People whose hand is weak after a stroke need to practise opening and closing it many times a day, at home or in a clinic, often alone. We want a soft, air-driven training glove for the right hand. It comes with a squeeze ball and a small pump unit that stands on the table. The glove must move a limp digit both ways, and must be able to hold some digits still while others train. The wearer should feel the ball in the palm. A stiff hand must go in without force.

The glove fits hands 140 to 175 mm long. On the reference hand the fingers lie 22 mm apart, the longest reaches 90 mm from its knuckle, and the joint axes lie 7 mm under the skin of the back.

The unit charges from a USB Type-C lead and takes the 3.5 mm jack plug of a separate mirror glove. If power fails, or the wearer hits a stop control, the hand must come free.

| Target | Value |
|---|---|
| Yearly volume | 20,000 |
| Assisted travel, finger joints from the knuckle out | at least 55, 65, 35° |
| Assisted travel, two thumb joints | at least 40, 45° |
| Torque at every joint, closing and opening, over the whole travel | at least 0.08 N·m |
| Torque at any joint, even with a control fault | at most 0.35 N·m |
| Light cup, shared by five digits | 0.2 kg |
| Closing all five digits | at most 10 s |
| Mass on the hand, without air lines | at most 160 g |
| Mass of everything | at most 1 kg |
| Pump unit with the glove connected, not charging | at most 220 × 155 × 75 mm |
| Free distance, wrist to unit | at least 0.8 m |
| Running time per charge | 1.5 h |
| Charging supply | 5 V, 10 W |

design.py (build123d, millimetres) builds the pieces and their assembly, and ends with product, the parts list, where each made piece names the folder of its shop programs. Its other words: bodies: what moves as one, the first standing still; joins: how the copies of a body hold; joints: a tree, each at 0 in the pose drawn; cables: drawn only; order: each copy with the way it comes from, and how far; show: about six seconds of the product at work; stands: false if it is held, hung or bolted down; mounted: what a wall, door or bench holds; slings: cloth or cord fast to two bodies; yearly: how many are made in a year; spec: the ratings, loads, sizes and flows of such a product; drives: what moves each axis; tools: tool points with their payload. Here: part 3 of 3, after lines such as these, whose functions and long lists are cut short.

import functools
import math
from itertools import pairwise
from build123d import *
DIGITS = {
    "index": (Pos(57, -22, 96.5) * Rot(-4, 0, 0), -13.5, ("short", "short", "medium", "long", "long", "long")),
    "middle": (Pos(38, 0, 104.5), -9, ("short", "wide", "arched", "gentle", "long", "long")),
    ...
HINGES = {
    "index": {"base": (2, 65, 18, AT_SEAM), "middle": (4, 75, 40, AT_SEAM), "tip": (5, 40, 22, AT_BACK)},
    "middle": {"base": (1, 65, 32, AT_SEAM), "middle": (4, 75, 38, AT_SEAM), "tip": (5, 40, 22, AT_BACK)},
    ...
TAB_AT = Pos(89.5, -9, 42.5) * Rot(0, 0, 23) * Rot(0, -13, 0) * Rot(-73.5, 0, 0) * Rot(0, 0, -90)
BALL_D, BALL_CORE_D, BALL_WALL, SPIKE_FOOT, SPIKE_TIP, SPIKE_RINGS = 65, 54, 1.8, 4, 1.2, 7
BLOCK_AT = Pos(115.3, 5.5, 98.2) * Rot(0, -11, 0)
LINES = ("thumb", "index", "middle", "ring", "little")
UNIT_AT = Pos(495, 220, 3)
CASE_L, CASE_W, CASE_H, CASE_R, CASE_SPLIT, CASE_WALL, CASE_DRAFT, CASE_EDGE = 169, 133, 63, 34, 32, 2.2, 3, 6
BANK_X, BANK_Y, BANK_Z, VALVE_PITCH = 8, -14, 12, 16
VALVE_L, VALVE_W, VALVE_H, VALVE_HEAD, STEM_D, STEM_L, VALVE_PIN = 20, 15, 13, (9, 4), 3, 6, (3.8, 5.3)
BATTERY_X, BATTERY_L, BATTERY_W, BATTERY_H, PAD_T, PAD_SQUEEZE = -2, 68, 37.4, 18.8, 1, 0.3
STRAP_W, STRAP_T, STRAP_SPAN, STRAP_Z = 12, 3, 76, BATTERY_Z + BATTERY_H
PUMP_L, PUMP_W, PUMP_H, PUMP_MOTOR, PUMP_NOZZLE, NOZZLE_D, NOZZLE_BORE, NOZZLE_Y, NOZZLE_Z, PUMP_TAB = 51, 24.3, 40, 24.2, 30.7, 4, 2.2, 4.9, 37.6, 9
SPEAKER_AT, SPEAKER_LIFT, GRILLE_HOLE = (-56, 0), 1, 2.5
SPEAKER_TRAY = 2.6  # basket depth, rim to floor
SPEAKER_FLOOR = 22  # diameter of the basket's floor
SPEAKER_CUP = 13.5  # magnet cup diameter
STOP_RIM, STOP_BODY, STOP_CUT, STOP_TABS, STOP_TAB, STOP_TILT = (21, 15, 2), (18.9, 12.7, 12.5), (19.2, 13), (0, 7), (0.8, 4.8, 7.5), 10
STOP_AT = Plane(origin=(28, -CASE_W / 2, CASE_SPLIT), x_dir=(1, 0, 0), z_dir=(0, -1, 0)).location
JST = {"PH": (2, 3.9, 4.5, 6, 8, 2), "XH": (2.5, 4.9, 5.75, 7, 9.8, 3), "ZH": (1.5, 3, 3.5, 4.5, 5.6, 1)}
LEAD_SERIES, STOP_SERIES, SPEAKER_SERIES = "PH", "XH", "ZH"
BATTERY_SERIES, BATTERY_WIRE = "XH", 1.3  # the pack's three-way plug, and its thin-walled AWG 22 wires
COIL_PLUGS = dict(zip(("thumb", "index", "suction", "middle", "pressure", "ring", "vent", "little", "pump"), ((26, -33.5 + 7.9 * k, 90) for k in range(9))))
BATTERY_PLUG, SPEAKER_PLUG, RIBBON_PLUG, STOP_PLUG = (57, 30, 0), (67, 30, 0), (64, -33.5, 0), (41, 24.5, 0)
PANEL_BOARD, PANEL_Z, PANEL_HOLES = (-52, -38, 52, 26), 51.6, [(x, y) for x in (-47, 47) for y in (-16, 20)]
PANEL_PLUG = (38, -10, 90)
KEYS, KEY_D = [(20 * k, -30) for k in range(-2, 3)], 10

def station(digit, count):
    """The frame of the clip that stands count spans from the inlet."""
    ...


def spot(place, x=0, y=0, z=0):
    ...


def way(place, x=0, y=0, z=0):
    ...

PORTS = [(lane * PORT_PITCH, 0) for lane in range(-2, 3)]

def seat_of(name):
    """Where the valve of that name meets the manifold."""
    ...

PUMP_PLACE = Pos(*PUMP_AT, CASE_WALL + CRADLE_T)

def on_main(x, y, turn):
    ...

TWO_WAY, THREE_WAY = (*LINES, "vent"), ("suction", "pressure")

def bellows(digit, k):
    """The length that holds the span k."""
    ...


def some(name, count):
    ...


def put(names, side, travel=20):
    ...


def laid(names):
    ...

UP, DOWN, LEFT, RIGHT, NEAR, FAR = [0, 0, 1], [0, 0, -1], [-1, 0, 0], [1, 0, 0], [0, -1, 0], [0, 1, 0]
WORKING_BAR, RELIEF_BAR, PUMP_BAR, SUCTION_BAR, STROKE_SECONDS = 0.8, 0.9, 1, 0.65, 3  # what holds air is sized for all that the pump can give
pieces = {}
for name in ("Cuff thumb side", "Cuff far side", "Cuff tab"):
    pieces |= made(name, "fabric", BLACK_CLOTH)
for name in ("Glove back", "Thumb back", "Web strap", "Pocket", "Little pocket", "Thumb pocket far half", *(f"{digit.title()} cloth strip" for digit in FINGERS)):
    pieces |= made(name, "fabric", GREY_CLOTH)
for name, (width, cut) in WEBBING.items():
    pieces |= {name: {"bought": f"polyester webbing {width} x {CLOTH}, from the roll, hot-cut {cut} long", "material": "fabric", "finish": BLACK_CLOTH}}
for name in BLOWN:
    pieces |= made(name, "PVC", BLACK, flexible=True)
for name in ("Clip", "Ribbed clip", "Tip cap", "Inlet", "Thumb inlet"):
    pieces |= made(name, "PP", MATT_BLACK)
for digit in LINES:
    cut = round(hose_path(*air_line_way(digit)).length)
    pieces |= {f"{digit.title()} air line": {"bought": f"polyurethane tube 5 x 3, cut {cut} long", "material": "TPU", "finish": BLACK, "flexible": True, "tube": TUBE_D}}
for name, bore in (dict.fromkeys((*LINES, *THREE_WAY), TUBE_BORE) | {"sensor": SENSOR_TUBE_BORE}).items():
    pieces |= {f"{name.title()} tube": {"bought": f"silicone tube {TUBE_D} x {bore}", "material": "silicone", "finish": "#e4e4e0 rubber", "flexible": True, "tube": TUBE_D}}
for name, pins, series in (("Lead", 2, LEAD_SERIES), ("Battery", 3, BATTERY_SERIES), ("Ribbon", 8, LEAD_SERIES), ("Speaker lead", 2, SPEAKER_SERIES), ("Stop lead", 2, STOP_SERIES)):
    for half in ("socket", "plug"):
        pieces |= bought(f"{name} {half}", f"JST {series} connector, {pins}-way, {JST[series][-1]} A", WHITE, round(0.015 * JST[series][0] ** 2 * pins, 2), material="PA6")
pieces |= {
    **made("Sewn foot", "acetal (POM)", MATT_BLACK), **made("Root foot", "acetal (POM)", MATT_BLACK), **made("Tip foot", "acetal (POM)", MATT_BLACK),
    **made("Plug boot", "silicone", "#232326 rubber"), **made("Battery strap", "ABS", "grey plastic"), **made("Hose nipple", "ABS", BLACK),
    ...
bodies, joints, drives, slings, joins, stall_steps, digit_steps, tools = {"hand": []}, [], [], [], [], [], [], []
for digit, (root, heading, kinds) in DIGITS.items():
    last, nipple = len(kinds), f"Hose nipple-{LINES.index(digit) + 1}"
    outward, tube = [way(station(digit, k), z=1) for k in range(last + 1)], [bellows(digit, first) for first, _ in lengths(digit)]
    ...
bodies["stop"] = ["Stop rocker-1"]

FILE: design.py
joints.append({"name": "stop", "type": "hinge", "on": "hand", "moves": "stop", "at": spot(UNIT_AT * STOP_AT, z=STOP_RIM[2] / 2), "axis": way(STOP_AT, y=1),
               "range": [-2 * STOP_TILT, 0], "holds_by": ["Stop switch-1", "Stop rocker-1"]})
bodies["ball"] = some("Ball half", 2)
joins.append([*bodies["ball"], "weld"])
joints.append({"name": "ball", "type": "slide", "on": "hand", "moves": "ball", "at": [0, 0, BALL_D / 2], "axis": [0, 0, -1], "range": [0, 70], "loose": True})
# Each strap is sewn at its far end only. Cuff tab and web strap hold by hook and loop, and are no seam.
joins += [[a + "-1", b + "-1", how] for a, b, how in (
    ("Cuff thumb side", "Cuff far side", "sew"), ("Cuff strap", "Cuff far side", "sew"), ("Cuff tab", "Cuff strap", "sew"), ("Glove back", "Cuff thumb side", "sew"), ("Glove back", "Cuff far side", "sew"),
    ("Palm strap", "Glove back", "sew"), ("Web strap", "Palm strap", "sew"),
    ("Wrist block base", "Cuff thumb side", "sew"), ("Wrist block base", "Cuff far side", "sew"), ("Air plug", "Air socket", "snap"), ("Plug boot", "Air plug", "snap"),
    ("Window", "Upper shell", "glue"), ("Pump pad", "Pump", "glue"),
    ("Manifold finger tray", "Manifold service tray", "weld"), ("Battery pad", "Valve clamp", "glue"), ("Battery", "Battery pad", "glue"), ("Pump", "Pump cradle", "press"),
    ("Pump cradle", "Lower shell", "press"), ("Speaker gasket", "Lower shell", "glue"), ("Pressure tube", "Pump", "press"), ("Suction tube", "Pump", "press"),
    ("Sensor tube", "Manifold service tray", "press"), ("Sensor tube", "Pressure sensor", "press"))]
joins += [[f"{name.title()} tube-1", f"Reversing valve-{k + 1}", "press"] for k, name in enumerate(THREE_WAY)] + [[f"Muffler-{k}", f"Reversing valve-{k}", "press"] for k in (1, 2)]
ON_MAIN = ["Pressure sensor-1", "Battery socket-1", "Ribbon socket-1", "Speaker lead socket-1", "Stop lead socket-1", *some("Lead socket", len(COIL_PLUGS))]
joins += [[name, "Main board-1", "solder"] for name in ON_MAIN] + [[name, "Panel board-1", "solder"] for name in ("Ribbon socket-2", *some("Touch spring", len(KEYS)))]
joins += [[name, "Lower shell-1", "glue"] for name in some("Foot", 4)]

order = [
    {"group": "glove", "steps": [
        {"put": ["Cuff far side-1"]}, put("Cuff thumb side-1", NEAR), put("Glove back-1", LEFT), put("Wrist block base-1", way(BLOCK_AT, z=1)), *stall_steps,
        put("Web strap-1", NEAR, 2), put("Palm strap-1", DOWN), put("Cuff strap-1", DOWN), put("Cuff tab-1", way(TAB_AT, z=-1)), *digit_steps,
        *laid(f"{digit.title()} air line-1" for digit in LINES), put("Wrist block cover-1", way(BLOCK_AT, z=1)), put(some("Block screw", 2), way(BLOCK_AT, z=1)),
        put("Air plug-1", RIGHT), {"put": ["Plug boot-1"], "along": "Middle air line-1"}, put(some("Plug seal", len(PORTS)), RIGHT)]},
    {"group": "valve bank", "steps": [
        {"put": ["Manifold finger tray-1"]}, put("Manifold service tray-1", RIGHT), put(some("Valve seal", 5), LEFT), put(some("Valve seal", 9)[5:], RIGHT),
        put(some("Shut-off valve", 5), LEFT), put(["Shut-off valve-6", *some("Reversing valve", 2), "Relief valve-1"], RIGHT), put(some("Muffler", 2), UP)]},
    {"group": "main board", "steps": [{"put": ["Main board-1"]}, put(ON_MAIN, UP)]},
    {"group": "panel", "steps": [{"put": ["Panel board-1"]}, put(some("Touch spring", len(KEYS)), UP), put("Ribbon socket-2", DOWN)]},
    {"group": "lid", "steps": [{"put": ["Upper shell-1"]}, put("Window-1", UP), put("@panel", DOWN, 40), put(some("Panel screw", 4), DOWN), put("Ribbon plug-2", DOWN)]},
    {"put": ["Lower shell-1"]}, put([f"Speaker {part}-1" for part in ("basket", "cone", "gasket", "terminals")], UP, 50), put("Pump cradle-1", UP, 50), put("Pump-1", UP, 50), put("Pump pad-1", UP),
    put("@valve bank", UP, 50), put("Air socket-1", UP, 30),
    *laid(f"{name.title()} tube-1" for name in (*LINES, *THREE_WAY)), put("Valve clamp-1", UP, 40), put(some("Clamp screw", 4), UP, 40),
    put("@main board", UP, 30), put(some("Main board screw", 4), UP), *laid(["Sensor tube-1"]),
    put("Battery pad-1", UP, 30), put("Battery-1", UP, 30), put("Battery strap-1", UP), put(some("Strap screw", 2), UP), put(["Stop switch-1", "Stop rocker-1"], UP),
    put([*some("Lead plug", len(COIL_PLUGS)), "Speaker lead plug-1", "Stop lead plug-1", "Ribbon plug-1"], UP), put("Battery plug-1", UP),
    put("@lid", UP, 40), put(some("Case screw", 4), DOWN, 60), put(some("Foot", 4), DOWN),
    put("@glove", LEFT),
    {"group": "ball", "steps": [{"put": ["Ball half-1"]}, put("Ball half-2", FAR)]}, put("@ball", DOWN, 70),
]


def wire(points, finish, start, end, d=1.0):
    """One insulated wire in the pump unit, which leaves along start and arrives along end."""
    points = [Vector(p) for p in points]
    ways = [Vector(start), *(b - a for a, b in zip(points, points[2:])), Vector(end)]
    return {"d": d, "finish": finish, "through": [["hand", spot(UNIT_AT, *p), w.normalized()] for p, w in zip(points, ways)]}


def into(place, pins, pin, series=LEAD_SERIES):
    """The last points of a wire: over a plug, and in its top."""
    pitch, *_, mated, _ = JST[series]
    x = (pin - (pins - 1) / 2) * pitch
    return [spot(place, x, 0, mated + 1.5), spot(place, x, 0, mated)]


# Rails: USB-C 5 V 2 A -> fuse 2 A -> TP4056 charger, 1 A -> fuse 3 A -> pack 3.7 V (Battery plug, 3 A, and three AWG 22 wires with the thermistor).
#   Pack, behind its fuse -> MT3608 step-up, 6 V 1 A, enabled by the controller -> stop switch (6 A; the Stop lead plug, 3 A, and two wires) -> pump and valves.
#   Pack -> MCP1700, 3.3 V 0.1 A -> controller, pressure sensor, panel.
# Loads: pump (0.3 A at full pressure) and eight valves (0.085 A each): each an AO3400A with a flyback diode, a Lead plug and two wires.
#   Speaker: an AO3400A with a flyback diode and a series resistor (0.25 A), the Speaker lead plug and two wires. Pressure sensor: on the main board, by I2C.
#   Keys, timer and lamps: panel board, by the eight-way ribbon. Mirror glove: 3.5 mm jack, to an input; that glove is left out
# Air: with the pressure valve on, the pump draws room air and fills the manifold; with the suction valve on, it empties the manifold into the room.
#   The vent valve is held shut while it works, and a finger's valve is shut to leave that finger still.
#   The relief valve opens at 90 kPa, where the pump still delivers, so no fault of sensor or controller gives the fingers more.
# Stop: the red rocker breaks the only feed of pump and valves, whatever the controller does; finger and vent valves then stand open and the hand is free.
#   The controller reads the switched rail, and starts again only at a key.
cables, COLOURS = [], ("red rubber", "black rubber", "yellow rubber")
for pin, colour in enumerate(COLOURS[:2]):
    side = 2 * pin - 1
    for name in (*TWO_WAY, *THREE_WAY):
        x, y, z = spot(seat_of(name), 0, VALVE_PIN[1], VALVE_L + 1) + Vector(0, side * VALVE_PIN[0], 0)
        to = COIL_PLUGS[name][1] + side
        if name in LINES:
            points = [(x, y, z), (x - 5, y, z + 5), (x - 3, y, 36), (-14, 0.8 * y + 0.2 * to, 45), (8, 0.3 * y + 0.7 * to, 46), (21, to, 44.5)]
        else:
            points = [(x, y, z), (x + 5, y, z), (x + 8.3, y, z + 3.3), (x + 5, y, z + 6.6), (26, y, z + 6.6), (20.2, 0.7 * y + 0.3 * to, 29.5), (19.3, to, 39), (22.6, to, 43)]
        cables.append(wire(points + into(on_main(*COIL_PLUGS[name]), 2, pin), colour, LEFT if name in LINES else RIGHT, DOWN))
    x, y, z = spot(PUMP_PLACE, PUMP_L + 4, side * PUMP_TAB, PUMP_W / 2)
    cables.append(wire([(x, y, z), (x + 5, y - 5, z + 1), (x + 6 + side, 32.5 - side, 31), (18.5, COIL_PLUGS["pump"][1] + side, 40), (22.4, COIL_PLUGS["pump"][1] + side, 43.4),
                        *into(on_main(*COIL_PLUGS["pump"]), 2, pin)], colour, RIGHT, DOWN))
    x, y = SPEAKER_AT[0] + 1.3 * side, SPEAKER_AT[1] + (SPEAKER_FLOOR + SPEAKER_CUP) / 4
    cables.append(wire([(x, y, CASE_WALL + SPEAKER_LIFT + SPEAKER_TRAY + 1.3), (x, y + 6, 12), (x + 4, 26, 17), (-42, 27 - side * 0.6, 38), (-25, 27 - side * 0.6, 46.5), (30, 27 - side * 0.6, 46.8),
                        (60, 34 - side * 0.6, 45.5), *into(on_main(*SPEAKER_PLUG), 2, pin, SPEAKER_SERIES)], colour, FAR, DOWN))
    x, y, z = spot(STOP_AT, STOP_TABS[pin], z=-STOP_BODY[2] - STOP_TAB[2])
    lane = 32.3 + 0.7 * side
    cables.append(wire([(x, y, z), ((x + lane) / 2, y + 5.5, z + 3), (lane, -32, 40), (lane, 10 - 2 * side, 41), (36 + side, 19 - side, 45), *into(on_main(*STOP_PLUG), 2, pin, STOP_SERIES)], COLOURS[0], FAR, DOWN))
for pin, colour in enumerate(COLOURS):
    x, y = BATTERY_X + STRAP_W / 2 + 1.5 * (pin + 1), BANK_Y + BATTERY_L / 2
    lane = y + 5 - BATTERY_WIRE * pin
    cables.append(wire([(x, y, 35), (x + 1, y + 6.5 - 1.1 * pin, 39), (13, lane, 49), (32, lane, 48), (50 + JST[BATTERY_SERIES][0] * pin, lane + 3, 48),
                        *into(on_main(*BATTERY_PLUG), 3, pin, BATTERY_SERIES)], colour, FAR, DOWN, BATTERY_WIRE))
for pin in range(8):  # the ribbon makes a quarter turn and lies in a fold, so that the lid can be lifted aside with it plugged in
    pitch, *_, mated, _ = JST[LEAD_SERIES]
    lane = (pin - 3.5) * pitch
    x, y, r = RIBBON_PLUG[0] + lane, PANEL_PLUG[1] + lane, 12 + lane
    points = [(PANEL_PLUG[0], y, PANEL_Z - mated), (PANEL_PLUG[0] + 4, y, 39.6), (x - r, y, 40), (x - 0.3 * r, y - 0.3 * r, 40), (x, y - r, 40)]
    points += [(x, *yz) for yz in ((-26, 44), (-22, 48), (-10, 48), (2, 48), (6, 52), (2, 56), (-14, 56), (RIBBON_PLUG[1] + 6, 56), (RIBBON_PLUG[1], 50))]
    cables.append(wire(points + into(on_main(*RIBBON_PLUG), 8, pin), "grey rubber", DOWN, DOWN))


def pose(opened):
    return {f"{digit} {joint}": -bent * (digit in opened) for digit in DIGITS for joint, (_, _, bent, _) in HINGES[digit].items()}


product = {
    "name": "Soft pneumatic rehabilitation glove", "yearly": 20000, "pieces": pieces, "bodies": bodies, "joins": joins, "joints": joints, "drives": drives, "slings": slings, "tools": tools,
    "cables": cables, "order": order, "stands": False, "mounted": ["Cuff thumb side-1", "Cuff far side-1"],  # it is worn: the wearer's wrist holds the cuff
    "show": [{"move": pose(DIGITS), "seconds": 1.6}, {"move": pose(()), "seconds": 1.6}, {"move": pose(("thumb", "index")), "seconds": 1},
             {"move": pose(("middle", "ring", "little")), "seconds": 1.2}, {"move": pose(()), "seconds": 1}],
    "spec": {"grams": 810,
             "volts": 5, "watts": 10, "run_hours": 1.5,
             "loads": [{"in": name, "bar": PUMP_BAR} for name in ("Manifold finger tray-1", "Manifold service tray-1", "Air plug-1", "Air socket-1", bellows("index", 4))]
                      + [{"in": bellows("index", 4), "bar": -SUCTION_BAR}],
             "flows": [{"of": "air", "bar": PUMP_BAR, "in": spot(UNIT_AT * PUMP_PLACE, PUMP_NOZZLE - 1, -NOZZLE_Y, NOZZLE_Z), "out": spot(station(digit, len(kinds)), 2), "bore": 1.2}
                       for digit, (_, _, kinds) in DIGITS.items()]},
}
